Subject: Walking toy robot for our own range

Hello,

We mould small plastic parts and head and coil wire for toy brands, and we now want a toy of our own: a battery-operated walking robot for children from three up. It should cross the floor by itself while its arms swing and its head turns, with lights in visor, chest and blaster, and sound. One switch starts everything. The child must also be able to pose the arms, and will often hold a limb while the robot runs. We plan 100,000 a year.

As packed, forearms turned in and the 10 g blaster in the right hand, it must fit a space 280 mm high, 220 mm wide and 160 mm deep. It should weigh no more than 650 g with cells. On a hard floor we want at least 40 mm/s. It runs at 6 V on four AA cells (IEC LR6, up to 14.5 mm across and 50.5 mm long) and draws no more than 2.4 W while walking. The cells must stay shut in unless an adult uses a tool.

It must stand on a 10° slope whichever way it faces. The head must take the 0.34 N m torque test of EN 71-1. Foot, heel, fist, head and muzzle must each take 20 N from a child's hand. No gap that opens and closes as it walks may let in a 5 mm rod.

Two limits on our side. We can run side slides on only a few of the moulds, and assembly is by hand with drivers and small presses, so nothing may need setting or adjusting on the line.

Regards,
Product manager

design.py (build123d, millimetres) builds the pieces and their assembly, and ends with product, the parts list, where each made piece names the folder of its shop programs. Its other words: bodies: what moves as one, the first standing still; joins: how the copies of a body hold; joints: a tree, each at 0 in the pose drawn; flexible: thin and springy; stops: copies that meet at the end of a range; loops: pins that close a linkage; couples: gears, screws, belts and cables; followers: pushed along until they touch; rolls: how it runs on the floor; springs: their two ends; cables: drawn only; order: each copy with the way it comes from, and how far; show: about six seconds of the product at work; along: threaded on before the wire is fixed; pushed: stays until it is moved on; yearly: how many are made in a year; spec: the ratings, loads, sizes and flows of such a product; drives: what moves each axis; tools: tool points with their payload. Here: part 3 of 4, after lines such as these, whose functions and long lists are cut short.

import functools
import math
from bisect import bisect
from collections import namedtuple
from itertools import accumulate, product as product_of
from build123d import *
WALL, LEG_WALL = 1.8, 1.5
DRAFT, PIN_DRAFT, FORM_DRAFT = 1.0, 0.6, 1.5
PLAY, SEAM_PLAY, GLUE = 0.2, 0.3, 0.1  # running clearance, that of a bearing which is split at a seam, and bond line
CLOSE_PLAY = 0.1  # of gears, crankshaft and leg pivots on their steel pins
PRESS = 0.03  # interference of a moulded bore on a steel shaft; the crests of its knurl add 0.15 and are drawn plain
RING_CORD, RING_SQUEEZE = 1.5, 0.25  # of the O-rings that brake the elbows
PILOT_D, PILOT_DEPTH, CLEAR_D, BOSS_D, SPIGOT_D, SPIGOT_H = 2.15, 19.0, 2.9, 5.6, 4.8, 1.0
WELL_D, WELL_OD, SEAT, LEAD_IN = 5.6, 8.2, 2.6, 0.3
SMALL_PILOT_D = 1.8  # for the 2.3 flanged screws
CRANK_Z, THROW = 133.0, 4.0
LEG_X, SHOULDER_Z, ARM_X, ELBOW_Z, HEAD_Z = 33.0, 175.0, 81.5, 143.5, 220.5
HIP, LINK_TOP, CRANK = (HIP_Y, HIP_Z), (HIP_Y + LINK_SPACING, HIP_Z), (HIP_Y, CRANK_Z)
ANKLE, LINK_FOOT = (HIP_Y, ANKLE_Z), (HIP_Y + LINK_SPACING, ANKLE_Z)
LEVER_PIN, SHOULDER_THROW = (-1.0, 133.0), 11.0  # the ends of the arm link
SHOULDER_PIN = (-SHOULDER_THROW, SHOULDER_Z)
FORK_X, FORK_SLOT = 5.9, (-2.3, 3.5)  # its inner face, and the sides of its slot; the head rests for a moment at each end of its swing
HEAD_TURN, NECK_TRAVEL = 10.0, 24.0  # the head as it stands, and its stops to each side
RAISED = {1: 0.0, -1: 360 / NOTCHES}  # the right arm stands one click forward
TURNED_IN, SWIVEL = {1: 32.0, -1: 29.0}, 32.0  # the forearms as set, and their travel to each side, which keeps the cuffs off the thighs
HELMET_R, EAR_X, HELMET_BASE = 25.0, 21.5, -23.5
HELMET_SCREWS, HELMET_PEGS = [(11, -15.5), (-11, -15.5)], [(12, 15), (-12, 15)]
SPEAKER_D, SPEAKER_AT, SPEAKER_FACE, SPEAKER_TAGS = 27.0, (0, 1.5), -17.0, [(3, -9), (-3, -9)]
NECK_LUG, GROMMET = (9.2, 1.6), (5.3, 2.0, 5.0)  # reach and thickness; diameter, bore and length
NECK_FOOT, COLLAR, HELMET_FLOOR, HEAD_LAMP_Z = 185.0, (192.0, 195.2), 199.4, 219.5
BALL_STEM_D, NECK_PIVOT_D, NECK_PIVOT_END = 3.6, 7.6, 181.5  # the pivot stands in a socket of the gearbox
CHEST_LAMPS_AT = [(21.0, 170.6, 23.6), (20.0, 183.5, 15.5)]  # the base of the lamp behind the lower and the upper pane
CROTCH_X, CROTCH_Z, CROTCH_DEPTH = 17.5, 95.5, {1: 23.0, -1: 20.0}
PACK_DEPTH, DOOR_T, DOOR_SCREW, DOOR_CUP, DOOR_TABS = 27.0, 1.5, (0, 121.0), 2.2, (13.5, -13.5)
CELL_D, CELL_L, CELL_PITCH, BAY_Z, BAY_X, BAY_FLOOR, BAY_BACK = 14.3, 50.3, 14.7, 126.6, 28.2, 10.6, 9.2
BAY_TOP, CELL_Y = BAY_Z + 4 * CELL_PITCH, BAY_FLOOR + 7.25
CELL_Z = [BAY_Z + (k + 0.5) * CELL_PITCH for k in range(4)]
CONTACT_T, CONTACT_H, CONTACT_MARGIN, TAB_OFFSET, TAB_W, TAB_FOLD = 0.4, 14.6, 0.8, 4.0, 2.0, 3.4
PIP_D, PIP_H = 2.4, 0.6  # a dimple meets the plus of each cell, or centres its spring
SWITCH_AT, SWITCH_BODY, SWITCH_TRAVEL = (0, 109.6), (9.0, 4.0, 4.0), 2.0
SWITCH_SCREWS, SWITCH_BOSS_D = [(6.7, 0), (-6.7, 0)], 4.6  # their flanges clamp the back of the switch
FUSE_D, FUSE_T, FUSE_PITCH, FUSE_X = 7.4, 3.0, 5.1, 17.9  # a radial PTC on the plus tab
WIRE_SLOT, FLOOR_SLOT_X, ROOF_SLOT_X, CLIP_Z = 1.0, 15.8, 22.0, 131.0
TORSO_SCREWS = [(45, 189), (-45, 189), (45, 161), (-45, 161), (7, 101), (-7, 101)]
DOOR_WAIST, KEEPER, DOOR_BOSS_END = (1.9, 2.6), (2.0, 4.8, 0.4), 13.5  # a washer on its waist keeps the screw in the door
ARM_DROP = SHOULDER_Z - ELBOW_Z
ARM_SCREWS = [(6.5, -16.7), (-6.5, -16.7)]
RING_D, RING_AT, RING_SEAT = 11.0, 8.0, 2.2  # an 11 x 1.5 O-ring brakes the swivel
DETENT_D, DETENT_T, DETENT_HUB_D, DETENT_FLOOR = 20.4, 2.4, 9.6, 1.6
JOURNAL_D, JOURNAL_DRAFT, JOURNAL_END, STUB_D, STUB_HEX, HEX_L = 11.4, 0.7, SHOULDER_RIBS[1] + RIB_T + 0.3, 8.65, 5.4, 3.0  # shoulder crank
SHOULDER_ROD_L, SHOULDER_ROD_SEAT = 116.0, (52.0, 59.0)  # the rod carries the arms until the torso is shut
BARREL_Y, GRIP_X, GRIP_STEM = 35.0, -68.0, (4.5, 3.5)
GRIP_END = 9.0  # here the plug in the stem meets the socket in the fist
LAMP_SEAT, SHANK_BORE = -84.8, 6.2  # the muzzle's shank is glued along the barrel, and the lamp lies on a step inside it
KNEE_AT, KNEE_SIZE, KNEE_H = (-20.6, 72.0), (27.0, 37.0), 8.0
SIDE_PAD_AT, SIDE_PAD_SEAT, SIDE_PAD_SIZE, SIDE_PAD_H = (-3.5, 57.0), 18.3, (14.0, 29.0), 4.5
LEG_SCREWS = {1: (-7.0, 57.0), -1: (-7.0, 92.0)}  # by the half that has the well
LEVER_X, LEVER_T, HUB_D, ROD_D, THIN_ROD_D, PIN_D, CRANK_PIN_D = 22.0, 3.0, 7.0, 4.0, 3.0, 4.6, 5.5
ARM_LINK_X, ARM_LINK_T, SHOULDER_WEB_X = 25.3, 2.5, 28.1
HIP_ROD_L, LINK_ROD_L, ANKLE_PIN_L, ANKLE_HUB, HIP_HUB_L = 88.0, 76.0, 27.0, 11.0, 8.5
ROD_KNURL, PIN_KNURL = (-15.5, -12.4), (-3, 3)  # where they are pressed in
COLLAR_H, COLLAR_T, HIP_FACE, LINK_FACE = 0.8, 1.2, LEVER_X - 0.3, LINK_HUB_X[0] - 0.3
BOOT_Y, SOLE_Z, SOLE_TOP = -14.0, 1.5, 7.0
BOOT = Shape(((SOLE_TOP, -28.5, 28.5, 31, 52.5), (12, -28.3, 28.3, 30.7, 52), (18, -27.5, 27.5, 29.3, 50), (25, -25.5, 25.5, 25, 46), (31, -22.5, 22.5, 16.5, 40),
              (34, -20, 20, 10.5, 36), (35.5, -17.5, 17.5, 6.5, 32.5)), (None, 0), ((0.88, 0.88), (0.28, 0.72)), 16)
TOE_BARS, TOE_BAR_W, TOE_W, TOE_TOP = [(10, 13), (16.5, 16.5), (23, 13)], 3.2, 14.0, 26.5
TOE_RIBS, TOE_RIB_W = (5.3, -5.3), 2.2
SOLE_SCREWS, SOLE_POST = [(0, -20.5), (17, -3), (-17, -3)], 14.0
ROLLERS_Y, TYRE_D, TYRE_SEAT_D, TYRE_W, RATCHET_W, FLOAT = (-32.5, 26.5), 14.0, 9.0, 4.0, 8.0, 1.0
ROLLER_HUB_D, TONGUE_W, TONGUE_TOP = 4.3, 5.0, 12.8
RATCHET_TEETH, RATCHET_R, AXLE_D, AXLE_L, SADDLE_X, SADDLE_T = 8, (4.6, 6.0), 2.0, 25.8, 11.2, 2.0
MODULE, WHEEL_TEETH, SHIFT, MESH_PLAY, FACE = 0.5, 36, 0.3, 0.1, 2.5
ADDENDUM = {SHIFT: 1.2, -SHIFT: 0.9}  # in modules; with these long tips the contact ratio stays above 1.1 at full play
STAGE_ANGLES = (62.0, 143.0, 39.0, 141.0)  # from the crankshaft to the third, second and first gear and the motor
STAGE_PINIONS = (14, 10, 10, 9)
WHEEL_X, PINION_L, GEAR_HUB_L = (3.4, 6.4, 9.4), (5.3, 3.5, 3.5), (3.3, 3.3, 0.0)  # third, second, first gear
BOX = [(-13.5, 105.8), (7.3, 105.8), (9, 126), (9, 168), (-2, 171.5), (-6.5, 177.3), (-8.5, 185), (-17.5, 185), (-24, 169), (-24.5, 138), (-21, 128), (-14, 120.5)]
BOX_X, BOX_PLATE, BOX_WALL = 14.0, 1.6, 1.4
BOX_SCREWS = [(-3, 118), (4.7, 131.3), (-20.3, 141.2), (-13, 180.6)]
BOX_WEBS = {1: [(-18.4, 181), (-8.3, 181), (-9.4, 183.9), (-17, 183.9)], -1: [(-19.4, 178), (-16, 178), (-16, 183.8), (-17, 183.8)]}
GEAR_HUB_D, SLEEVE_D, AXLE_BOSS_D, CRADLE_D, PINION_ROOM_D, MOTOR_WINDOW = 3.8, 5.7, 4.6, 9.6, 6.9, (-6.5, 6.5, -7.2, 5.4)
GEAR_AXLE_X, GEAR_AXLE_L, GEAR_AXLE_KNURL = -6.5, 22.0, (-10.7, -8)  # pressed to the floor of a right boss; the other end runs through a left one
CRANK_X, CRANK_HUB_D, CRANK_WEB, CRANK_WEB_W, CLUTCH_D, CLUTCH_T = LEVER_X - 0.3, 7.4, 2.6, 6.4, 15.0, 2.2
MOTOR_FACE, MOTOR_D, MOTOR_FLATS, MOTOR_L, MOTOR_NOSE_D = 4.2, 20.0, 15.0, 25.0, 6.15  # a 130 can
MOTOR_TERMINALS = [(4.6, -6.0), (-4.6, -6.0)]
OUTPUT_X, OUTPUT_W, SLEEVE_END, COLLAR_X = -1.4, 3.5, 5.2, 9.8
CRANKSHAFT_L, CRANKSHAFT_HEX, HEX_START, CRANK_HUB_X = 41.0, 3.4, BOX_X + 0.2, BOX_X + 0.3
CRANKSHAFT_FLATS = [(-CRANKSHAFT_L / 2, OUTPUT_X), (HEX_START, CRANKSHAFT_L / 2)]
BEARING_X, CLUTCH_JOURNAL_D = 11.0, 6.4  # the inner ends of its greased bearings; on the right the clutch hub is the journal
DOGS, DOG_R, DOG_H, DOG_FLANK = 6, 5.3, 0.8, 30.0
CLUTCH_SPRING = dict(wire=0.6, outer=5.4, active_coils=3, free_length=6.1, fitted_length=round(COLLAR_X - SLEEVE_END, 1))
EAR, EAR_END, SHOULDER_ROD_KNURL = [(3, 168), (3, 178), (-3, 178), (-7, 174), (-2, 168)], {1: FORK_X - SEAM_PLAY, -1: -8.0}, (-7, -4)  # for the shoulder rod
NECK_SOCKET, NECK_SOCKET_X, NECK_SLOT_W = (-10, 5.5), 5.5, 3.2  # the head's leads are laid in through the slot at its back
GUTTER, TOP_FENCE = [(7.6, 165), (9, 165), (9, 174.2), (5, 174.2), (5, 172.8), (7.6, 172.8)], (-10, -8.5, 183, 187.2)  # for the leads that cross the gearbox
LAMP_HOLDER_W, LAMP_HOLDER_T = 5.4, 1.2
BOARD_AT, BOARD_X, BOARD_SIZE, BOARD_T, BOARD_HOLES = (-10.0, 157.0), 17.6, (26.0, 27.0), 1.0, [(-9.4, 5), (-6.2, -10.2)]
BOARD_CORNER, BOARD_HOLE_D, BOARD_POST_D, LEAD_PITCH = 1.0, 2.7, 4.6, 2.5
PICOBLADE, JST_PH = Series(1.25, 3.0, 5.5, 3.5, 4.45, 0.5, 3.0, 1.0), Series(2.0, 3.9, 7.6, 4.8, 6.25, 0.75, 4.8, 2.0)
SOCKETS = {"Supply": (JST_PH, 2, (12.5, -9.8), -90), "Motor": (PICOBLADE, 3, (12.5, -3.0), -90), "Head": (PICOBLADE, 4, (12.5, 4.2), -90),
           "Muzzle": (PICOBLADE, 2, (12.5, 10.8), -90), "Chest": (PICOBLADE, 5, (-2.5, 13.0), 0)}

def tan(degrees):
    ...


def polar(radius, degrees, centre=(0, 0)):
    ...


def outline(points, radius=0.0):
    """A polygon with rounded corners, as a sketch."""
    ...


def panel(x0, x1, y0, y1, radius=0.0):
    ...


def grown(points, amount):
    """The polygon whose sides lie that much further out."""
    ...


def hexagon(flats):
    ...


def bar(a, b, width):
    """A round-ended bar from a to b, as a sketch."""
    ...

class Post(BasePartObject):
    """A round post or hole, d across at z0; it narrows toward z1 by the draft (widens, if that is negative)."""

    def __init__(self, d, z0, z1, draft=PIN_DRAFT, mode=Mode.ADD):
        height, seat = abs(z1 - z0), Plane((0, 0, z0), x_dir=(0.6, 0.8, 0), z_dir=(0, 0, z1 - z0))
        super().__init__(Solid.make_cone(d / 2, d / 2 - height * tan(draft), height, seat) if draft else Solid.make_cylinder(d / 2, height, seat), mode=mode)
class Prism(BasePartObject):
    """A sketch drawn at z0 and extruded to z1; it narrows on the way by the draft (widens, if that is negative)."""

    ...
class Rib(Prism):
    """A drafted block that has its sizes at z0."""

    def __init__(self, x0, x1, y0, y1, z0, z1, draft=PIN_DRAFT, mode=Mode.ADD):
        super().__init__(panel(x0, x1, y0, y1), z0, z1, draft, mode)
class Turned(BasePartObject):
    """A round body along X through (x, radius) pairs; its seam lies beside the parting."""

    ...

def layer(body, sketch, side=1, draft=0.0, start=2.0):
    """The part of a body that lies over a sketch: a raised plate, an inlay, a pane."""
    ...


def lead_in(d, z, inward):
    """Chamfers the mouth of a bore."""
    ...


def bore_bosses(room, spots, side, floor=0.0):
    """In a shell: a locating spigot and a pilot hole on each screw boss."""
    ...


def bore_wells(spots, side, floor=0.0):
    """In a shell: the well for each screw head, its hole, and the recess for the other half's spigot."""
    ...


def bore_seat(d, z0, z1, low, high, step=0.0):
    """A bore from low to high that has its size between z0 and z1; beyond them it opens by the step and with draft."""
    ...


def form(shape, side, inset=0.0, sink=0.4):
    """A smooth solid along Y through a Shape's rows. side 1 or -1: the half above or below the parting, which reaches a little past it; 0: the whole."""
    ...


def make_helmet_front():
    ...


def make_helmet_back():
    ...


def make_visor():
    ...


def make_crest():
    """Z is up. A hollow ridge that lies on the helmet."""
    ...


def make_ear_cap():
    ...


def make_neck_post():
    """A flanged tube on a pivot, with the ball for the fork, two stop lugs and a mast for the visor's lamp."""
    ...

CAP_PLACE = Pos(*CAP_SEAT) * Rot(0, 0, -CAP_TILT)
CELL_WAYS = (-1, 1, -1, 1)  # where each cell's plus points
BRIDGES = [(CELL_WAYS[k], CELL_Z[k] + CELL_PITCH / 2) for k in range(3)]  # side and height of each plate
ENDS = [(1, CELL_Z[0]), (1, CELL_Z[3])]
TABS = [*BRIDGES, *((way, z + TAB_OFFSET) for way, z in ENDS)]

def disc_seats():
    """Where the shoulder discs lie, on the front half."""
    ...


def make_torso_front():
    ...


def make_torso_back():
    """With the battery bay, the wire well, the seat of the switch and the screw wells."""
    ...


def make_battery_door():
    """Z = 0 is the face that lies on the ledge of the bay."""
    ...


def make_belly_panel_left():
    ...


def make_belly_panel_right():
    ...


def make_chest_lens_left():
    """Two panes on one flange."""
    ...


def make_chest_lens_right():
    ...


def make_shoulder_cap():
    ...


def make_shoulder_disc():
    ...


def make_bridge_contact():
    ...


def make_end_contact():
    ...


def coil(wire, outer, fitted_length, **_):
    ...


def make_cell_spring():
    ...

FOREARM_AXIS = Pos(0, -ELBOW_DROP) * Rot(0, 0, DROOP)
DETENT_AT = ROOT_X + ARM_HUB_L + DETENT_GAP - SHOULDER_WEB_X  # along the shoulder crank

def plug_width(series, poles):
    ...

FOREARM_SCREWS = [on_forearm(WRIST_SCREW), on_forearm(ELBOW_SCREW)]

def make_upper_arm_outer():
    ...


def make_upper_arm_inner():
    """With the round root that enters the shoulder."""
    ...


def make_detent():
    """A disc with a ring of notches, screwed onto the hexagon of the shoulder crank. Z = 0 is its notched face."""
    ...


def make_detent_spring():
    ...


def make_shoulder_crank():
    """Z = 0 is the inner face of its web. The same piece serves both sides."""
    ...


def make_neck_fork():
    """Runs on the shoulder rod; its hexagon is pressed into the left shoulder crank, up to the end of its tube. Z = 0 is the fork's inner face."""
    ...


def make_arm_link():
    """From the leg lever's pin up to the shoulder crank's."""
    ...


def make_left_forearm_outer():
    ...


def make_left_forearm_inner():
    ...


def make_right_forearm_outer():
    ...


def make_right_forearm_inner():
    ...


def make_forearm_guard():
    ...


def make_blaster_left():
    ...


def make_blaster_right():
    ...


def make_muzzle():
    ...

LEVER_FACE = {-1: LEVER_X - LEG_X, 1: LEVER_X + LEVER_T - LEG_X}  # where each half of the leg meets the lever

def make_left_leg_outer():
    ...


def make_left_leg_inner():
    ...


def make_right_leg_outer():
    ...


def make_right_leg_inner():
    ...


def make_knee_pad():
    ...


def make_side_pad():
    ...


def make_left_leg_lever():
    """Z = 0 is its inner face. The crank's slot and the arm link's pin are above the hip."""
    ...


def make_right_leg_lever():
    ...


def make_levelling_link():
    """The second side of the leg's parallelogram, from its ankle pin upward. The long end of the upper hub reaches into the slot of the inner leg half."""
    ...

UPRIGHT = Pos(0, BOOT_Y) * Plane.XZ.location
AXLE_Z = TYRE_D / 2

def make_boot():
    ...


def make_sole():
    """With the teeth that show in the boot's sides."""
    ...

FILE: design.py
def make_toe_ornament():
    """X across, Y up, Z forward."""
    with BuildSketch() as comb:
        add(panel(-TOE_W / 2, TOE_W / 2, SOLE_TOP + GLUE, TOE_BARS[-1][0] + 1, 1))
        add([bar((-reach, y), (reach, y), TOE_BAR_W) for y, reach in TOE_BARS])
    with BuildPart() as ornament:
        add(layer(form(BOOT, 0, -1.6), comb.sketch, start=15))
        add(layer(form(BOOT, 0, -2.5), bar((0, SOLE_TOP + 4), (0, TOE_TOP - 3.5), 7), start=14))
        for x in TOE_RIBS:
            add(layer(form(BOOT, 0, -2.1), bar((x, SOLE_TOP + 2.5), (x, TOE_BARS[-1][0] - 1), TOE_RIB_W), start=16))
        add(form(BOOT, 0, -GLUE), mode=Mode.SUBTRACT)
        Rib(-TONGUE_W / 2, TONGUE_W / 2, SOLE_TOP + 2, TONGUE_TOP, BOOT.rows[0][3] + 0.8, BOOT.rows[0][3] - 1.7, DRAFT)  # its tongue
    return ornament.part


def make_roller():
    """A ratchet between two tyre seats."""
    root, tip, pitch, seat = *RATCHET_R, 360 / RATCHET_TEETH, RATCHET_W / 2 + TYRE_W
    with BuildPart() as roller:
        Prism(outline([polar(r, 183 + k * pitch + a) for k in range(RATCHET_TEETH) for r, a in ((root, 0), (tip, 0), (tip, 6))]), RATCHET_W / 2, -RATCHET_W / 2, PIN_DRAFT)
        for way in (1, -1):
            Post(TYRE_SEAT_D + 0.1, way * RATCHET_W / 2, way * seat)
            Post(TYRE_SEAT_D - 2.1, way * (seat + 0.1), way * 1.2, mode=Mode.SUBTRACT)
            Post(ROLLER_HUB_D, way * (SADDLE_X - 0.3), way * 1.2, -PIN_DRAFT)
        bore_seat(AXLE_D - PRESS, *PIN_KNURL, -SADDLE_X, SADDLE_X, 0.35)
    return roller.part


def make_tyre():
    with BuildPart() as tyre:
        Post(TYRE_D, -TYRE_W / 2, TYRE_W / 2, 0)
        fillet(tyre.edges().filter_by(GeomType.CIRCLE), 0.8)
        Post(TYRE_SEAT_D - 0.5, -TYRE_W, TYRE_W, 0, Mode.SUBTRACT)  # stretched onto its seat
    return tyre.part


# ---------------------------------------------------------------- gearbox

STAGE_AT = list(accumulate(zip(STAGE_ANGLES, STAGE_PINIONS), lambda at, stage: polar(MODULE * (WHEEL_TEETH + stage[1]) / 2 + MESH_PLAY, stage[0], at), initial=CRANK))[1:]
GEARS_AT, MOTOR_AT = STAGE_AT[:3], STAGE_AT[3]
MOTOR_PLACE = Pos(*MOTOR_AT) * Rot(0, 0, STAGE_ANGLES[3] - 90)  # a flat of the can faces the first gear
BOX_IN = BOX_X - BOX_PLATE
BOARD_SCREWS = [(BOARD_AT[0] + x, BOARD_AT[1] + y) for x, y in BOARD_HOLES]
MOTOR_SHAFT_L, MOTOR_PINION_L = 9.5, 5.0
PINION_X = MOTOR_FACE + MOTOR_SHAFT_L - MOTOR_PINION_L  # pressed on until the ram meets the end of the shaft


def gear_turns():
    """How the gears and the motor's pinion stand, so that each tooth meets a gap."""
    turns = [0.0]
    for way, count in zip(STAGE_ANGLES, STAGE_PINIONS):
        turns.append((way + 180 - (180 - WHEEL_TEETH * (way - turns[-1])) / count) % 360)
    return turns[1:]


@functools.cache
def teeth(count, shift):
    """Involute teeth of 20 degrees, a little thinned for backlash."""
    pitch, involute = MODULE * count / 2, lambda a: math.tan(a) - a
    base, tip, root = pitch * math.cos(math.radians(20)), pitch + MODULE * ADDENDUM[shift], pitch - MODULE * (1.25 - shift)
    width = (MODULE * (math.pi / 2 + 2 * shift * tan(20)) - 0.03) / (2 * pitch) + involute(math.radians(20))
    start = max(base, root)
    flank = [(r, math.degrees(width - involute(math.acos(base / r)))) for r in (start, start + 0.4 * (tip - start), tip)]
    foot, step = (root, flank[0][1]), 360 / count
    with BuildSketch() as plan:
        with BuildLine():
            for turn in (k * step for k in range(count)):
                for way in (1, -1):
                    ThreePointArc(*(polar(r, turn + way * a) for r, a in flank))
                    if start > root:
                        Line(polar(root, turn + way * foot[1]), polar(start, turn + way * foot[1]))
                Line(polar(tip, turn - flank[2][1]), polar(tip, turn + flank[2][1]))
                Line(polar(root, turn + foot[1]), polar(root, turn + step - foot[1]))
        make_face()
    return plan.sketch


def compound_gear(k):
    """Z = 0 is the face between wheel and pinion."""
    with BuildPart() as gear:
        Prism(teeth(WHEEL_TEETH, -SHIFT), 0, FACE)
        Prism(teeth(STAGE_PINIONS[k], SHIFT), 0, -PINION_L[k])
        Post(GEAR_HUB_D, FACE, FACE + max(GEAR_HUB_L[k], 0.3), 0.5)
        bore_seat(AXLE_D + CLOSE_PLAY, 0, FACE + 3.3, -PINION_L[k], FACE + 3.3)
    return gear.part


def make_third_gear():
    return compound_gear(0)


def make_second_gear():
    return compound_gear(1)


def make_first_gear():
    return compound_gear(2)


def make_pinion():
    with BuildPart() as pinion:
        Prism(teeth(STAGE_PINIONS[3], SHIFT), 0, MOTOR_PINION_L)
        Post(2 - 0.05, 0, MOTOR_PINION_L, 0, Mode.SUBTRACT)  # the knurled 2 mm shaft of a 130 motor
        lead_in(2 - 0.05, 0, 1)
    return pinion.part


def clutch_dogs(gap, mode):
    with PolarLocations(DOG_R, DOGS):
        Rib(-1.4 - gap, 1.4 + gap, -1.2 - gap / 4, 1.2 + gap / 4, 0, DOG_H + gap, DOG_FLANK, mode)


def make_output_gear():
    """Turns freely on the crankshaft; pockets in its face take the dogs of the clutch hub."""
    with BuildPart() as gear:
        Prism(teeth(WHEEL_TEETH, -SHIFT), 0, OUTPUT_W)
        Post(SLEEVE_D, SLEEVE_END - OUTPUT_X, OUTPUT_W, -0.5)
        clutch_dogs(0.1, Mode.SUBTRACT)
        Post(ROD_D + CLOSE_PLAY, 0, 10, 0, Mode.SUBTRACT)
    return gear.part


def hex_seat(mouth, end):
    """Grips a hexagon of the crankshaft at its far end, and opens toward the mouth."""
    start = end + math.copysign(5, mouth - end)
    Prism(hexagon(CRANKSHAFT_HEX - PRESS), start, end, 0, Mode.SUBTRACT)
    Prism(hexagon(CRANKSHAFT_HEX - PRESS), start, mouth, -0.5, Mode.SUBTRACT)


def make_clutch_hub():
    """Z = 0 lies on the shoulder of the crankshaft."""
    thrust, end = PLAY - BEARING_X - OUTPUT_X, -HEX_START - OUTPUT_X
    with BuildPart() as hub:
        Post(CLUTCH_D, 0, -CLUTCH_T, 0)
        Post(CLUTCH_JOURNAL_D + 1.8, -CLUTCH_T, thrust)
        Post(CLUTCH_JOURNAL_D, thrust, end, 0)
        chamfer(hub.faces().sort_by(Axis.Z)[0].edges(), LEAD_IN)
        clutch_dogs(0, Mode.ADD)
        hex_seat(0, end)
    return hub.part


def make_clutch_spring():
    return coil(**CLUTCH_SPRING)


def make_crank():
    """Z = 0 is the face of its web toward the lever. The pin stands over a flat of the hexagon, and the floor of the bore lies on the end of the shaft."""
    end, tip = CRANK_HUB_X - CRANK_X, LEVER_T + 0.3
    with BuildPart() as crank:
        Prism(bar((0, 0), (0, THROW), CRANK_WEB_W), 0, -CRANK_WEB)
        Post(CRANK_HUB_D, 0, end)
        with Locations((0, THROW)):
            Post(CRANK_PIN_D, 0, tip, 0.5)
            chamfer(crank.faces().sort_by(Axis.Z)[-1].edges(), 0.6)
            Post(1.8, tip, 0, PIN_DRAFT, Mode.SUBTRACT)  # cored
        hex_seat(end, CRANKSHAFT_L / 2 - CRANK_X)
        Prism(hexagon(CRANKSHAFT_HEX + 2 * LEAD_IN), end, end + LEAD_IN + 0.1, 45, Mode.SUBTRACT)
    return crank.part


def shaft_profile(d, length, collar=None):
    """Radius and height of a pin with chamfered ends, about its middle."""
    r, end, lead = d / 2, length / 2, d / 10
    middle = [(r, collar[0]), (r + COLLAR_H, collar[0]), (r + COLLAR_H, collar[1]), (r, collar[1])] if collar else []
    return [(0, -end), (r - lead, -end), (r, lead - end), *middle, (r, end - lead), (r - lead, end), (0, end)]


def shaft(*sizes):
    with BuildPart() as pin:
        with BuildSketch(Plane.XZ):
            add(outline(shaft_profile(*sizes)))
        revolve(axis=Axis.Z)
    return pin.part


CRANKSHAFT = (ROD_D, CRANKSHAFT_L, (COLLAR_X, BEARING_X - PLAY))
HIP_ROD = (ROD_D, HIP_ROD_L, (-HIP_FACE, COLLAR_T - HIP_FACE))
LINK_ROD = (ROD_D, LINK_ROD_L, (-LINK_FACE, COLLAR_T - LINK_FACE))
SHOULDER_ROD = (THIN_ROD_D, SHOULDER_ROD_L, (EAR_END[-1] - COLLAR_T, EAR_END[-1]))


def make_crankshaft():
    with BuildPart() as crankshaft:
        add(shaft(*CRANKSHAFT))
        with BuildSketch(mode=Mode.PRIVATE) as outside:
            Circle(ROD_D)
            add(hexagon(CRANKSHAFT_HEX), mode=Mode.SUBTRACT)
        for start, end in CRANKSHAFT_FLATS:
            Prism(outside.sketch, start, end, 0, Mode.SUBTRACT)
    return crankshaft.part


def make_hip_rod():
    return shaft(*HIP_ROD)


def make_link_rod():
    return shaft(*LINK_ROD)


def make_shoulder_rod():
    return shaft(*SHOULDER_ROD)


def make_ankle_pin():
    return shaft(THIN_ROD_D, ANKLE_PIN_L)


def make_roller_axle():
    """Knurled in the middle."""
    return shaft(AXLE_D, AXLE_L)


def make_gear_axle():
    """Knurled at its lower end."""
    return shaft(AXLE_D, GEAR_AXLE_L)


def can(gap=0.0):
    """The section of a 130 motor."""
    with BuildSketch() as plan:
        Circle(MOTOR_D / 2 + gap)
        Rectangle(30, MOTOR_FLATS + 2 * gap, mode=Mode.INTERSECT)
    return plan.sketch


def neck_socket_room(side):
    """The bore for the neck's pivot, with its lead-in and the slot for the leads."""
    r, low, high = (NECK_PIVOT_D + SEAM_PLAY) / 2, NECK_PIVOT_END, NECK_FOOT - PLAY
    with BuildPart() as room:
        with Locations(Rot(0, 0, 90)):
            Turned([(low - 0.1, r), (high - 0.4, r), (high + 0.1, r + 0.5)])
        Rib(0, NECK_SOCKET[1] + 0.1, low - 0.1, high + 0.1, -side, side * NECK_SLOT_W / 2, 0)
    return room.part


def lamp_holder(side, x, z, base):
    """A fin on the wall, whose notch takes a 3 mm lamp just ahead of its flange."""
    rear, half = -base - 1.05, LAMP_HOLDER_W / 2
    with BuildPart() as holder:
        Rib(rear - LAMP_HOLDER_T, rear, z - half, z + half, side * (x + 1.5), 0, -0.5)
        Rib(rear - LAMP_HOLDER_T / 2, rear + 2.6, z - half + 0.3, z - half + 1.7, side * (BOX_X - 0.5), 0, -0.5)
        with Locations(Pos(rear, z) * Rot(0, -90, 0)):
            Prism(bar((side * x, 0), (side * (x + 4), 0), 3 + GLUE), -0.5, 2, 0, Mode.SUBTRACT)
    return holder.part


def gearbox_half(side, ends):
    """Plate and wall; axle bosses that reach to the ends given; bosses for the rods; neck socket, lamp holders and gutters."""
    plate = side * BOX_IN
    with BuildPart() as half:
        Prism(outline(BOX, 3), 0, side * BOX_X, PIN_DRAFT)
        Prism(outline(EAR, 1.5), 0, EAR_END[side], DRAFT)
        Rib(*NECK_SOCKET, NECK_PIVOT_END, NECK_FOOT - PLAY, 0, side * NECK_SOCKET_X)
        Prism(outline(GUTTER), 0, side * BOX_X, PIN_DRAFT)
        Rib(*TOP_FENCE, 0, side * BOX_X)
        add([lamp_holder(side, *spot) for spot in CHEST_LAMPS_AT])
        add(neck_socket_room(side), mode=Mode.SUBTRACT)
        Prism(outline(grown(BOX, -BOX_WALL), 1.6), 0, plate, PIN_DRAFT, Mode.SUBTRACT)
        for spot, end in zip(GEARS_AT, ends):
            with Locations(spot):
                if abs(end - plate) > 0.1:
                    Post(AXLE_BOSS_D, end, plate, -PIN_DRAFT)
        for spot, reach in ((HIP, HIP_FACE), (LINK_TOP, LINK_FACE)):
            with Locations(spot):
                Post(HUB_D, side * BOX_X, reach if side > 0 else COLLAR_T - reach)
        bearing = (ROD_D if side > 0 else CLUTCH_JOURNAL_D) + CLOSE_PLAY
        with Locations(CRANK):
            Post(bearing + 3, side * BEARING_X, plate, -PIN_DRAFT)
            Post(bearing, side * BEARING_X, side * BOX_X, 0, Mode.SUBTRACT)
            lead_in(bearing, side * BEARING_X, side)
    return half.part

def make_gearbox_left():
    """With the screw bosses, the cradle for the motor's nose and the posts of the board."""
    ends, tip = [x + FACE + max(hub, 0.3) + PLAY for x, hub in zip(WHEEL_X, GEAR_HUB_L)], GEAR_AXLE_X + GEAR_AXLE_L
    with BuildPart() as cradle:
        with Locations(MOTOR_AT):
            Post(CRADLE_D, MOTOR_FACE + 0.05, BOX_IN, -PIN_DRAFT)
        with Locations(*GEARS_AT[1:]):
            Post(MODULE * (WHEEL_TEETH + 2) + 0.8, BOX_IN, 0, -PIN_DRAFT, Mode.SUBTRACT)
    with BuildPart() as half:
        add([gearbox_half(1, ends), cradle.part])
        with Locations(MOTOR_AT):
            Post(MOTOR_NOSE_D + 0.1, MOTOR_FACE, MOTOR_FACE + 2, 0, Mode.SUBTRACT)  # the nose of a 130 motor; the pinion passes with 0.27 a side
            lead_in(MOTOR_NOSE_D + 0.1, MOTOR_FACE + 0.05, 1)
            Post(PINION_ROOM_D, MOTOR_FACE + 1.7, BOX_X + 1, -PIN_DRAFT, Mode.SUBTRACT)
        with Locations(*BOX_SCREWS):
            Post(BOSS_D, 0, BOX_IN, -PIN_DRAFT)
        Rib(BOX_SCREWS[1][0], 8.2, BOX_SCREWS[1][1] - 2.5, BOX_SCREWS[1][1] + 2.5, 0, BOX_IN, -PIN_DRAFT)  # webs between bosses and wall
        Prism(outline(BOX_WEBS[1]), 0, BOX_IN, -PIN_DRAFT)
        bore_bosses(Solid.make_box(400, 400, BOX_IN + 0.5, Plane((-200, 0, 0))), BOX_SCREWS, 1)
        with Locations(*BOARD_SCREWS):
            Post(BOARD_POST_D, BOARD_X, BOX_X, -PIN_DRAFT)
            Post(SMALL_PILOT_D + 0.1, BOARD_X, BOX_IN, mode=Mode.SUBTRACT)
        for spot, end in zip(GEARS_AT, ends):
            with Locations(spot):
                Post(AXLE_BOSS_D, BOX_X, tip)
                bore_seat(AXLE_D + CLOSE_PLAY / 2, BOX_IN, tip, round(end, 1), tip)
                lead_in(AXLE_D + CLOSE_PLAY / 2, end, 1)
        for spot, d, start in ((HIP, ROD_D, BOX_IN), (LINK_TOP, ROD_D, BOX_IN), ((0, SHOULDER_Z), THIN_ROD_D, 0)):
            with Locations(spot):
                bore_seat(d + CLOSE_PLAY, start, start + 3, start, LEVER_X)
                lead_in(d + CLOSE_PLAY, start, 1)
    return half.part


def make_gearbox_right():
    """With the screw wells and the motor's pocket."""
    ends, back = [x - length - PLAY for x, length in zip(WHEEL_X, PINION_L)], MOTOR_FACE - MOTOR_L - PLAY
    with BuildPart() as half:
        add(gearbox_half(-1, ends))
        with Locations(*BOX_SCREWS):
            Post(WELL_OD, 0, -BOX_IN, -PIN_DRAFT)
        Prism(bar(GEARS_AT[2], polar(2.5, STAGE_ANGLES[3], GEARS_AT[2]), 4.2), -2.2, -BOX_IN, -PIN_DRAFT)  # a web from boss to pocket
        Prism(outline(BOX_WEBS[-1]), -0.2, -BOX_IN, -PIN_DRAFT)  # and one from well to wall
        with Locations(MOTOR_PLACE):
            Prism(can(1.5), -BOX_IN, -2, PIN_DRAFT)
            Prism(can(1.5), -BOX_X, back - 1.4, PIN_DRAFT)
            Prism(can(GLUE), back, 1, -PIN_DRAFT, Mode.SUBTRACT)
            Prism(panel(*MOTOR_WINDOW, 2), back, back - 2, 0, Mode.SUBTRACT)  # for the rear bearing and the terminals
        bore_wells(BOX_SCREWS, -1)
        for spot, end in zip(GEARS_AT, ends):
            with Locations(spot):
                bore_seat(AXLE_D - PRESS, GEAR_AXLE_X, GEAR_AXLE_X + 3, GEAR_AXLE_X, end)
                lead_in(AXLE_D + CLOSE_PLAY, end, -1)
                Post(AXLE_D + 0.3, GEAR_AXLE_X - 1.2, -BOX_X, -PIN_DRAFT, Mode.SUBTRACT)  # cored
        with Locations(HIP, LINK_TOP):
            bore_seat(ROD_D - PRESS, *ROD_KNURL, -LEVER_X, ROD_KNURL[1], 0.35)
        with Locations((0, SHOULDER_Z)):
            bore_seat(THIN_ROD_D - PRESS, *SHOULDER_ROD_KNURL, EAR_END[-1], 0, 0.35)
    return half.part


def poles_of(series, poles):
    """Where the poles of a plug lie across it, from the first on."""
    return [((poles - 1) / 2 - k) * series.pitch for k in range(poles)]


SOCKET_PLACES = {name: Pos(*spot, BOARD_T) * Rot(0, 0, turn) for name, (_, _, spot, turn) in SOCKETS.items()}


def make_board():
    with BuildPart() as board:
        with BuildSketch():
            RectangleRounded(*BOARD_SIZE, BOARD_CORNER)
            with Locations(*BOARD_HOLES):
                Circle(BOARD_HOLE_D / 2, mode=Mode.SUBTRACT)
            for series, poles, spot, turn in SOCKETS.values():
                with Locations(*(Pos(*spot) * Rot(0, 0, turn) * Pos(x, -series.setback) for x in poles_of(series, poles))):
                    Circle(series.hole / 2, mode=Mode.SUBTRACT)
        extrude(amount=BOARD_T)
    return board.part


# ---------------------------------------------------------------- bought parts

def make_motor():
    with BuildPart() as motor:
        Prism(can(), 0, -MOTOR_L)
        Post(MOTOR_NOSE_D, 0, 1.6, 0)
        Post(10, -MOTOR_L, -MOTOR_L - 2, 0)
        for x, y in MOTOR_TERMINALS:
            Rib(x - 0.8, x + 0.8, y - 0.15, y + 0.15, -MOTOR_L, -MOTOR_L - 2.8, 0)
        Post(2.04, 2, -MOTOR_L, 0, Mode.SUBTRACT)
    return motor.part


def make_motor_shaft():
    with BuildPart() as rotor:
        Post(2, 0.1 - MOTOR_L, MOTOR_SHAFT_L, 0)
    return rotor.part


def turned(points):
    with BuildPart() as part:
        with BuildSketch(Plane.XZ):
            add(outline([(0, points[0][1]), *points, (0, points[-1][1])]))
        revolve(axis=Axis.Z)
    return part.part


PAN_HEAD = [(2.45, 0), (2.45, 1.25), (1.65, 2.16)]


def screw(shank, head):
    with BuildPart() as part:
        add(turned([*shank, *head]))
        for w, h in ((1.3, 0.3), (0.3, 1.3)):  # cross recess
            Rib(-w, w, -h, h, head[-1][1], head[-1][1] - 1.1, 0, Mode.SUBTRACT)
    return part.part


def make_screw(length=10):
    return screw([(0.26, -length), (1.3, 2.08 - length), (1.3, 0)], PAN_HEAD)


def make_door_screw():
    d, length = DOOR_WAIST
    return screw([(0.9, -9), (1.3, -8.4), (1.3, -length), (d / 2, -length), (d / 2, 0)], PAN_HEAD)


def make_retaining_washer():
    bore, d, thick = KEEPER
    with BuildPart() as washer:
        Post(d, 0, thick, 0)
        Post(bore, 0, thick, 0, Mode.SUBTRACT)
    return washer.part


def make_flanged_screw(length=6):
    return screw([(0.8, -length), (1.15, 0.4 - length), (1.15, 0)], [(3, 0), (3, 0.5), (2, 0.5), (2, 1.1), (1.5, 1.7)])


def make_cell():
    r = CELL_D / 2
    return turned([(r - 0.4, 0), (r, 0.5), (r, CELL_L - 1.7), (r - 0.4, CELL_L - 1.2), (2.55, CELL_L - 1.2), (2.55, CELL_L)])


def make_lamp(d):
    top = {3: 3.66, 5: 6.1}[d]
    with BuildPart() as lamp:
        with BuildSketch(Plane.XZ):
            with BuildLine():
                body = Polyline((0, top + d / 2), (0, 0), (d / 2 + 0.4, 0), (d / 2 + 0.4, 1), (d / 2, 1), (d / 2, top))
                RadiusArc(body @ 1, body @ 0, -d / 2)
            make_face()
        revolve(axis=Axis.Z)
        for x in (-LEAD_PITCH / 2, LEAD_PITCH / 2):
            Rib(x - 0.25, x + 0.25, -0.25, 0.25, 0, -4, 0)
    return lamp.part


def make_speaker():
    """Its face is at z = 0."""
    with BuildPart() as speaker:
        add(turned([(SPEAKER_D / 2, 0), (SPEAKER_D / 2, 2), (11, 2.6), (7.5, 2.6), (7.5, 5)]))
        for x, y in SPEAKER_TAGS:
            Rib(x - 1, x + 1, y - 0.8, y + 0.8, 2.6, 3, 0)
    return speaker.part


def make_o_ring():
    with BuildPart() as ring:
        Torus((RING_D + RING_CORD) / 2, RING_CORD / 2)
    return ring.part


def make_grommet():
    """Keeps the wires off the edges in the neck and in the right elbow."""
    d, bore, length = GROMMET
    with BuildPart() as grommet:
        Post(d, 0, -length, 0)
        Post(bore, 0, -length, 0, Mode.SUBTRACT)
    return grommet.part


def make_switch():
    """Its face is at z = 0, with the pins below."""
    w, h, depth = SWITCH_BODY
    with BuildPart() as switch:
        Rib(-w / 2, w / 2, -h / 2, h / 2, 0, -depth, 0)
        Rib(-1 - SWITCH_TRAVEL / 2, 1 + SWITCH_TRAVEL / 2, -1.03, 1.03, 0, -2.03, 0, Mode.SUBTRACT)
        for x in (-LEAD_PITCH, 0, LEAD_PITCH):
            Rib(x - 0.3, x + 0.3, -0.2, 0.2, -depth, -depth - 2.5, 0)
    return switch.part


def make_switch_knob():
    with BuildPart() as knob:
        Rib(-1, 1, -1, 1, -2, 4.2, 0)
    return knob.part


def make_fuse():
    """It lies on z = 0; the long lead takes the plus tab, the short one the wire to the switch."""
    with BuildPart() as fuse:
        Post(FUSE_D, 0, FUSE_T, 0)
        fillet(fuse.edges().filter_by(GeomType.CIRCLE), 0.3)
        for way, end in ((1, BAY_X - 1.5), (-1, ROOF_SLOT_X + 0.5)):
            Rib(0, end - FUSE_X, way * FUSE_PITCH / 2 - 0.25, way * FUSE_PITCH / 2 + 0.25, CONTACT_T, CONTACT_T + 0.5, 0)
    return fuse.part


def plug_nose(series, poles, tight=0.0):
    """What enters the socket, with the rib that keys it."""
    half = plug_width(series, poles) / 2 - 0.5 + tight
    with BuildPart() as nose:
        Rib(-half, half, -series.nose, 0, 0.5 - tight, series.height - 0.5 + tight, 0)
        Rib(-0.5, 0.5, -series.nose, 0, 1, series.height, 0)
    return nose.part


def make_socket(series, poles, pins=True):
    """It stands on z = 0, and its mouth looks along Y."""
    half, pin = plug_width(series, poles) / 2, series.hole / 3
    with BuildPart() as socket:
        Rib(-half, half, -series.depth, 0, 0, series.height, 0)
        add(plug_nose(series, poles), mode=Mode.SUBTRACT)
        for x in poles_of(series, poles) * pins:
            Rib(x - pin, x + pin, -series.setback - pin, pin - series.setback, 0, -2.3, 0)
    return socket.part


def make_plug(series, poles):
    half = plug_width(series, poles) / 2
    with BuildPart() as plug:
        Rib(-half, half, 0, series.grip, 0, series.height, 0)
        add(plug_nose(series, poles, 0.01))
    return plug.part


# ---------------------------------------------------------------- where the pieces stand

STANCE = Rot(0, 0, -90)  # from the robot's own frame to the product's: its left side is toward -y
SIDES = (1, -1)  # left, right
FRONT, SIDE = Plane.XZ.location, Plane.YZ.location
FACING = {1: Rot(0, 0, 0), -1: Rot(0, 0, 180)}
OVER = {1: Rot(0, 0, 0), -1: Rot(180, 0, 0)}
CROWN = Pos(0, 0, HEAD_Z) * Rot(0, 0, HEAD_TURN)
HEAD = CROWN * FRONT
SWUNG = {w: Pos(w * ARM_X, 0, SHOULDER_Z) * Rot(-RAISED[w], 0, 0) for w in SIDES}
UPPER = {w: SWUNG[w] * FACING[w] * SIDE for w in SIDES}
LOWER = {w: SWUNG[w] * Pos(0, 0, -ARM_DROP) * Rot(0, 0, -w * TURNED_IN[w]) * SIDE for w in SIDES}
HAND = {w: LOWER[w] * FOREARM_AXIS for w in SIDES}
WEB = {w: Pos(w * SHOULDER_WEB_X, 0, SHOULDER_Z) * SIDE * OVER[w] for w in SIDES}
SHIN = {w: Pos(w * LEG_X, 0, 0) * SIDE for w in SIDES}
FOOT = {w: Pos(w * LEG_X, 0, 0) for w in SIDES}
ROLLERS = [FOOT[w] * Pos(0, y, AXLE_Z) * SIDE for w in SIDES for y in ROLLERS_Y]
LINK_LEAN = math.degrees(math.atan2(LEVER_PIN[0] - SHOULDER_PIN[0], SHOULDER_PIN[1] - LEVER_PIN[1]))
DOOR = FRONT * Pos(0, 0, DOOR_T - PACK_DEPTH)
SWITCH = FRONT * Pos(*SWITCH_AT, WALL - CROTCH_DEPTH[-1]) * OVER[-1]
MOTOR = SIDE * MOTOR_PLACE * Pos(0, 0, MOTOR_FACE)
CONTACT_X, NECK_TOP = BAY_X - CONTACT_T, HELMET_FLOOR + 2
CELL_BASE = CONTACT_X - PIP_H - CELL_L
HEAD_LAMP = HEAD * Pos(0, HEAD_LAMP_Z - HEAD_Z, -2.4)
MUZZLE_LAMP = HAND[-1] * Pos(LAMP_SEAT + 1, BARREL_Y) * Rot(0, -90, 0)
CHEST_LAMPS = [FRONT * Pos(w * x, z, base) for w in SIDES for x, z, base in CHEST_LAMPS_AT]
BOARD = SIDE * Pos(*BOARD_AT, BOARD_X)
PLUGS = {name: BOARD * place for name, place in SOCKET_PLACES.items()}
FIST_PLUG = HAND[-1] * Pos(GRIP_X, GRIP_END, -PICOBLADE.height / 2)
FUSE = FRONT * Pos(FUSE_X, TABS[-1][1] - FUSE_PITCH / 2, GLUE / 2 - BAY_BACK)


def in_wells(frame, spots, side, floor=0.0):
    return [frame * Pos(*spot, floor + side * SEAT) * OVER[side] for spot in spots]


def contact_at(way, z):
    """A plate on one side wall of the bay."""
    return Plane((way * BAY_X, BAY_FLOOR, z), x_dir=(0, 0, way), z_dir=(-way, 0, 0)).location


SCREW_PLACES = {
    "gearbox": in_wells(SIDE, BOX_SCREWS, -1),
    "left sole": in_wells(FOOT[1], SOLE_SCREWS, -1, SOLE_POST),
    "right sole": in_wells(FOOT[-1], SOLE_SCREWS, -1, SOLE_POST),
    "left forearm": in_wells(LOWER[1], FOREARM_SCREWS, -1),
    "right forearm": in_wells(LOWER[-1], FOREARM_SCREWS, 1),
    "left arm": in_wells(UPPER[1], ARM_SCREWS, -1),
    "right arm": in_wells(UPPER[-1], ARM_SCREWS, -1),
    "helmet": in_wells(HEAD, HELMET_SCREWS, -1),
    "torso": in_wells(FRONT, TORSO_SCREWS, -1),
}

if __name__ == "__main__":
    ear, cap, button = make_ear_cap(), make_shoulder_cap(), make_shoulder_disc()
    arm_outer, arm_inner, detent, shoulder_crank, arm_link = make_upper_arm_outer(), make_upper_arm_inner(), make_detent(), make_shoulder_crank(), make_arm_link()
    knee, side_pad, link, boot, sole, toe = make_knee_pad(), make_side_pad(), make_levelling_link(), make_boot(), make_sole(), make_toe_ornament()
    roller, tyre, axle, ankle_pin, crank = make_roller(), make_tyre(), make_roller_axle(), make_ankle_pin(), make_crank()
    cell, cell_spring, bridge, end = make_cell(), make_cell_spring(), make_bridge_contact(), make_end_contact()
    gear_axle, ring, grommet, detent_spring = make_gear_axle(), make_o_ring(), make_grommet(), make_detent_spring()
    short, long, flanged, switch_screw = make_screw(10), make_screw(12), make_flanged_screw(6), make_flanged_screw(4)
    big_lamp, small_lamp = make_lamp(5), make_lamp(3)
    sockets = {name: make_socket(*kind[:2]) for name, kind in SOCKETS.items()}
    plugs = {name: make_plug(*kind[:2]) for name, kind in SOCKETS.items()}
    turns = gear_turns()
    assembly = Compound(children=[
        FRONT * make_torso_front(),  # Torso front-1
        FRONT * make_torso_back(),  # Torso back-1
        DOOR * make_battery_door(),  # Battery door-1
        FRONT * make_belly_panel_left(),  # Belly panel left-1
        FRONT * make_belly_panel_right(),  # Belly panel right-1
        FRONT * make_chest_lens_left(),  # Chest lens left-1
        FRONT * make_chest_lens_right(),  # Chest lens right-1
        *[FACING[w] * FRONT * CAP_PLACE * Plane(Vector(), x_dir=(0, 0, 1), z_dir=(0, 1, 0)).location * cap for w in SIDES],  # Shoulder cap
        *[FRONT * seat * Pos(0, 0, -0.45) * button for seat in disc_seats()],  # Shoulder disc
        HEAD * make_helmet_front(),  # Helmet front-1
        HEAD * make_helmet_back(),  # Helmet back-1
        HEAD * make_visor(),  # Visor-1
        CROWN * make_crest(),  # Crest-1
        *[CROWN * FACING[w] * Pos(EAR_X, 0, 0) * SIDE * ear for w in SIDES],  # Ear cap
        HEAD * make_neck_post(),  # Neck post-1
        *[place * grommet for place in (Pos(0, 0, NECK_TOP), LOWER[-1] * Pos(0, RING_AT + 1.4) * Rot(-90, 0, 0))],  # Wire grommet
        HEAD * Pos(*SPEAKER_AT, SPEAKER_FACE) * make_speaker(),  # Speaker-1
        *[UPPER[w] * arm_outer for w in SIDES],  # Upper arm outer
        *[UPPER[w] * arm_inner for w in SIDES],  # Upper arm inner
        *[WEB[w] * shoulder_crank for w in SIDES],  # Shoulder crank
        *[WEB[w] * Pos(0, 0, DETENT_AT) * FACING[w] * detent for w in SIDES],  # Detent
        *[WEB[w] * Pos(0, 0, JOURNAL_END - SHOULDER_WEB_X) * detent_spring for w in SIDES],  # Detent spring
        *[SIDE * Pos(*LEVER_PIN, w * (ARM_LINK_X + ARM_LINK_T / 2) - ARM_LINK_T / 2) * Rot(0, 0, LINK_LEAN) * arm_link for w in SIDES],  # Arm link
        SIDE * Pos(0, SHOULDER_Z, FORK_X) * make_neck_fork(),  # Neck fork-1
        LOWER[1] * make_left_forearm_outer(),  # Left forearm outer-1
        LOWER[1] * make_left_forearm_inner(),  # Left forearm inner-1
        LOWER[-1] * make_right_forearm_outer(),  # Right forearm outer-1
        LOWER[-1] * make_right_forearm_inner(),  # Right forearm inner-1
        *[LOWER[w] * Pos(0, RING_AT) * Rot(90, 0, 0) * ring for w in SIDES],  # Friction ring
        HAND[1] * make_forearm_guard(),  # Forearm guard-1
        HAND[-1] * make_blaster_left(),  # Blaster left-1
        HAND[-1] * make_blaster_right(),  # Blaster right-1
        HAND[-1] * Pos(0, BARREL_Y) * make_muzzle(),  # Muzzle-1
        SHIN[1] * make_left_leg_outer(),  # Left leg outer-1
        SHIN[1] * make_left_leg_inner(),  # Left leg inner-1
        SHIN[-1] * make_right_leg_outer(),  # Right leg outer-1
        SHIN[-1] * make_right_leg_inner(),  # Right leg inner-1
        *[Pos(w * LEG_X, *KNEE_AT) * FRONT * knee for w in SIDES],  # Knee pad
        *[Pos(w * (LEG_X + SIDE_PAD_SEAT), *SIDE_PAD_AT) * FACING[w] * SIDE * side_pad for w in SIDES],  # Side pad
        Pos(LEVER_X, 0, 0) * SIDE * make_left_leg_lever(),  # Left leg lever-1
        Pos(-LEVER_X, 0, 0) * SIDE * make_right_leg_lever(),  # Right leg lever-1
        *[Pos(w * LEG_X, *LINK_FOOT) * FACING[w] * SIDE * link for w in SIDES],  # Levelling link
        *[SHIN[w] * Pos(*spot) * ankle_pin for w in SIDES for spot in (ANKLE, LINK_FOOT)],  # Ankle pin
        *[FOOT[w] * boot for w in SIDES],  # Boot
        *[FOOT[w] * sole for w in SIDES],  # Sole
        *[FOOT[w] * UPRIGHT * toe for w in SIDES],  # Toe ornament
        *[place * roller for place in ROLLERS],  # Roller
        *[place * Pos(0, 0, w * (RATCHET_W + TYRE_W) / 2) * tyre for place in ROLLERS for w in SIDES],  # Tyre
        *[place * axle for place in ROLLERS],  # Roller axle
        *[SIDE * Pos(*spot, GEAR_AXLE_X + GEAR_AXLE_L / 2) * gear_axle for spot in GEARS_AT],  # Gear axle
        SIDE * make_gearbox_left(),  # Gearbox left-1
        SIDE * make_gearbox_right(),  # Gearbox right-1
        MOTOR * make_motor(),  # Motor-1
        MOTOR * make_motor_shaft(),  # Motor shaft-1
        SIDE * Pos(*MOTOR_AT, PINION_X) * Rot(0, 0, turns[3]) * make_pinion(),  # Pinion-1
        SIDE * Pos(*GEARS_AT[2], WHEEL_X[2]) * Rot(0, 0, turns[2]) * make_first_gear(),  # First gear-1
        SIDE * Pos(*GEARS_AT[1], WHEEL_X[1]) * Rot(0, 0, turns[1]) * make_second_gear(),  # Second gear-1
        SIDE * Pos(*GEARS_AT[0], WHEEL_X[0]) * Rot(0, 0, turns[0]) * make_third_gear(),  # Third gear-1
        SIDE * Pos(*CRANK, OUTPUT_X) * make_output_gear(),  # Output gear-1
        SIDE * Pos(*CRANK, OUTPUT_X) * make_clutch_hub(),  # Clutch hub-1
        SIDE * Pos(*CRANK, SLEEVE_END) * make_clutch_spring(),  # Clutch spring-1
        SIDE * Pos(*CRANK) * make_crankshaft(),  # Crankshaft-1
        *[SIDE * Pos(*CRANK, w * CRANK_X) * OVER[w] * crank for w in SIDES],  # Crank
        SIDE * Pos(*HIP) * make_hip_rod(),  # Hip rod-1
        SIDE * Pos(*LINK_TOP) * make_link_rod(),  # Link rod-1
        SIDE * Pos(0, SHOULDER_Z) * make_shoulder_rod(),  # Shoulder rod-1
        BOARD * make_board(),  # Board-1
        PLUGS["Supply"] * sockets["Supply"],  # Supply socket-1
        PLUGS["Motor"] * sockets["Motor"],  # Motor socket-1
        PLUGS["Head"] * sockets["Head"],  # Head socket-1
        PLUGS["Chest"] * sockets["Chest"],  # Chest socket-1
        PLUGS["Muzzle"] * sockets["Muzzle"],  # Muzzle socket-1
        FIST_PLUG * make_socket(*SOCKETS["Muzzle"][:2], False),  # Fist socket-1
        PLUGS["Supply"] * plugs["Supply"],  # Supply plug-1
        PLUGS["Motor"] * plugs["Motor"],  # Motor plug-1
        PLUGS["Head"] * plugs["Head"],  # Head plug-1
        PLUGS["Chest"] * plugs["Chest"],  # Chest plug-1
        *[place * plugs["Muzzle"] for place in (PLUGS["Muzzle"], FIST_PLUG)],  # Muzzle plug
        FUSE * make_fuse(),  # Fuse-1
        *[Pos(w * CELL_BASE, CELL_Y, z) * Rot(0, w * 90, 0) * cell for w, z in zip(CELL_WAYS, CELL_Z)],  # Cell
        *[Pos(-w * CONTACT_X, CELL_Y, z) * Rot(0, w * 90, 0) * cell_spring for w, z in zip(CELL_WAYS, CELL_Z)],  # Cell spring
        *[contact_at(*spot) * bridge for spot in BRIDGES],  # Bridge contact
        *[contact_at(*spot) * end for spot in ENDS],  # End contact
        SWITCH * make_switch(),  # Switch-1
        SWITCH * Pos(-SWITCH_TRAVEL / 2, 0) * make_switch_knob(),  # Switch knob-1
        *[SWITCH * Pos(*spot, -SWITCH_BODY[2]) * OVER[-1] * switch_screw for spot in SWITCH_SCREWS],  # Switch screw
        *[place * big_lamp for place in (HEAD_LAMP, MUZZLE_LAMP)],  # Lamp
        *[place * small_lamp for place in CHEST_LAMPS],  # Chest lamp
        *[place * short for places in SCREW_PLACES.values() for place in places],  # Screw
        DOOR * Pos(*DOOR_SCREW, DOOR_CUP - 1.4) * OVER[-1] * make_door_screw(),  # Door screw-1
        DOOR * Pos(*DOOR_SCREW, DOOR_CUP + PLAY) * make_retaining_washer(),  # Retaining washer-1
        *[in_wells(SHIN[w], [spot], w * side, w * LEVER_FACE[side])[0] * long for w in SIDES for side, spot in LEG_SCREWS.items()],  # Leg screw
        *[WEB[w] * Pos(0, 0, DETENT_AT + HEX_L + DETENT_FLOOR) * short for w in SIDES],  # Detent screw
        *[WEB[w] * Pos(-SHOULDER_THROW, 0, ARM_LINK_X - PLAY - SHOULDER_WEB_X) * OVER[-1] * flanged for w in SIDES],  # Flanged screw
        *[SIDE * Pos(*spot, BOARD_X + BOARD_T) * flanged for spot in BOARD_SCREWS],  # Flanged screw
    ])
    assembly.locate(STANCE)


# ---------------------------------------------------------------- the product


def made(material, finish, *names, **more):
    return {name: {"folder": name.lower().replace(" ", "_"), "material": material, "finish": finish, **more} for name in names}


def copies(name, *numbers):
    return [f"{name}-{number}" for number in numbers]


def point(frame, *at, digits=3):
    return [round(v, digits) for v in (frame * Pos(*at)).position]


def heading(frame, *way):
    return [round(b - a, 5) for a, b in zip(frame.position, (frame * Pos(*way)).position)]


def stood(place):
    """A point or direction of the robot's own frame, in the product's."""
    return point(STANCE, *place, digits=5)


def put(way, travel, *names):
    return {"put": list(names), "from": stood(way), "travel": travel}


def lead(name, *moves):
    return {"put": [name], "path": [stood(move) for move in moves]}


def first(*names):
    return {"put": list(names)}


def loop(first_body, second_body, x, spot, **more):
    return {"between": [first_body, second_body], "at": stood([x, *spot]), "axis": stood(X), **more}


def spring(copy, body, start, end, other=None):
    return {"copy": copy, "from": [body, stood(start)], "to": [other or body, stood(end)]}


def hinge(name, on, x, spot, **more):
    """A hinge across the robot, which moves the body of its own name."""
    return {"name": name, "type": "hinge", "on": on, "moves": name, "at": stood([x, *spot]), "axis": stood(X), **more}


X, Y, Z = [1, 0, 0], [0, 1, 0], [0, 0, 1]
RIGHT, AHEAD, BELOW = [-1, 0, 0], [0, -1, 0], [0, 0, -1]
NAME, NUMBER = {1: "left", -1: "right"}, {1: 1, -1: 2}
SCREWS = {name: copies("Screw", *range(start + 1, start + len(places) + 1))
          for (name, places), start in zip(SCREW_PLACES.items(), accumulate(map(len, SCREW_PLACES.values()), initial=0))}
GEAR_NAMES = ["third gear", "second gear", "first gear", "rotor"]
GEAR_COPIES = ["Output gear-1", "Third gear-1", "Second gear-1", "First gear-1", "Pinion-1"]
RIGHT_HAND = ["Blaster left-1", "Blaster right-1", "Muzzle-1", "Lamp-2", "Muzzle plug-2", "Fist socket-1", "Wire grommet-2"]

bodies = {
    "torso": ["Torso front-1", "Torso back-1"],
    "crank": ["Crankshaft-1", "Output gear-1", "Clutch hub-1", "Clutch spring-1", "Crank-1", "Crank-2"],
    "third gear": ["Third gear-1"], "second gear": ["Second gear-1"], "first gear": ["First gear-1"], "rotor": ["Motor shaft-1", "Pinion-1"],
    "head": ["Helmet front-1", "Helmet back-1", "Visor-1", "Crest-1", "Ear cap-1", "Ear cap-2", "Neck post-1", "Wire grommet-1", "Speaker-1", "Lamp-1", *SCREWS["helmet"]],
    "switch": ["Switch knob-1"],
}
joints = [
    hinge("crank", "torso", 0, CRANK),
    *(hinge(name, "torso", x, spot) for name, x, spot in zip(GEAR_NAMES, (*WHEEL_X, MOTOR_FACE), STAGE_AT)),
    # The fork swings the head 16 degrees to each side; in the play of its slot a hand turns the head on to the stops.
    {"name": "neck", "type": "hinge", "on": "torso", "moves": "head", "at": [0, 0, sum(COLLAR) / 2], "axis": Z, "range": [-NECK_TRAVEL - HEAD_TURN, NECK_TRAVEL - HEAD_TURN]},
    {"name": "switch", "type": "slide", "on": "torso", "moves": "switch", "at": stood(SWITCH.position), "axis": stood(X),
     "range": [0, SWITCH_TRAVEL], "holds_by": ["Switch knob-1", "Switch-1"]},
]
joins = [
    ["Pinion-1", "Motor shaft-1", "press"], ["Clutch hub-1", "Crankshaft-1", "press"],
    *([pin, "Gearbox right-1", "press"] for pin in ("Hip rod-1", "Link rod-1", "Shoulder rod-1", *copies("Gear axle", 1, 2, 3))),
    ["Neck fork-1", "Shoulder crank-1", "press"],
    *([f"{name} socket-1", "Board-1", "solder"] for name in SOCKETS), *([f"{name} plug-1", f"{name} socket-1", "press"] for name in SOCKETS),
    ["Muzzle plug-2", "Blaster right-1", "glue"], ["Fist socket-1", "Right forearm outer-1", "glue"],
    ["Fuse-1", "End contact-2", "solder"], ["Fuse-1", "Torso back-1", "glue"],
    *([plate, "Torso back-1", "stake"] for plate in (*copies("Bridge contact", 1, 2, 3), *copies("End contact", 1, 2))),
    ["Visor-1", "Helmet front-1", "glue"], ["Crest-1", "Helmet front-1", "glue"], ["Speaker-1", "Helmet back-1", "glue"], ["Lamp-1", "Neck post-1", "glue"],
    ["Forearm guard-1", "Left forearm outer-1", "glue"],
    ["Blaster left-1", "Blaster right-1", "glue"], ["Muzzle-1", "Blaster right-1", "glue"],
    ["Blaster right-1", "Right forearm outer-1", "glue"], ["Blaster left-1", "Right forearm inner-1", "glue"],
    ["Lamp-2", "Muzzle-1", "glue"], ["Wire grommet-1", "Neck post-1", "press"], ["Wire grommet-2", "Right forearm outer-1", "press"],
    ["Cell spring-1", "End contact-1", "solder"], *([f"Cell spring-{k + 1}", f"Bridge contact-{k}", "solder"] for k in (1, 2, 3)),
]
stops = [{"joint": "switch", "at": at, "between": ["Switch knob-1", "Switch-1"]} for at in (0, SWITCH_TRAVEL)]
stops += [{"joint": "neck", "at": way * NECK_TRAVEL - HEAD_TURN, "between": ["Neck post-1", half]} for way, half in ((1, "Torso front-1"), (-1, "Torso back-1"))]
loops, wheels, order = [], [], []
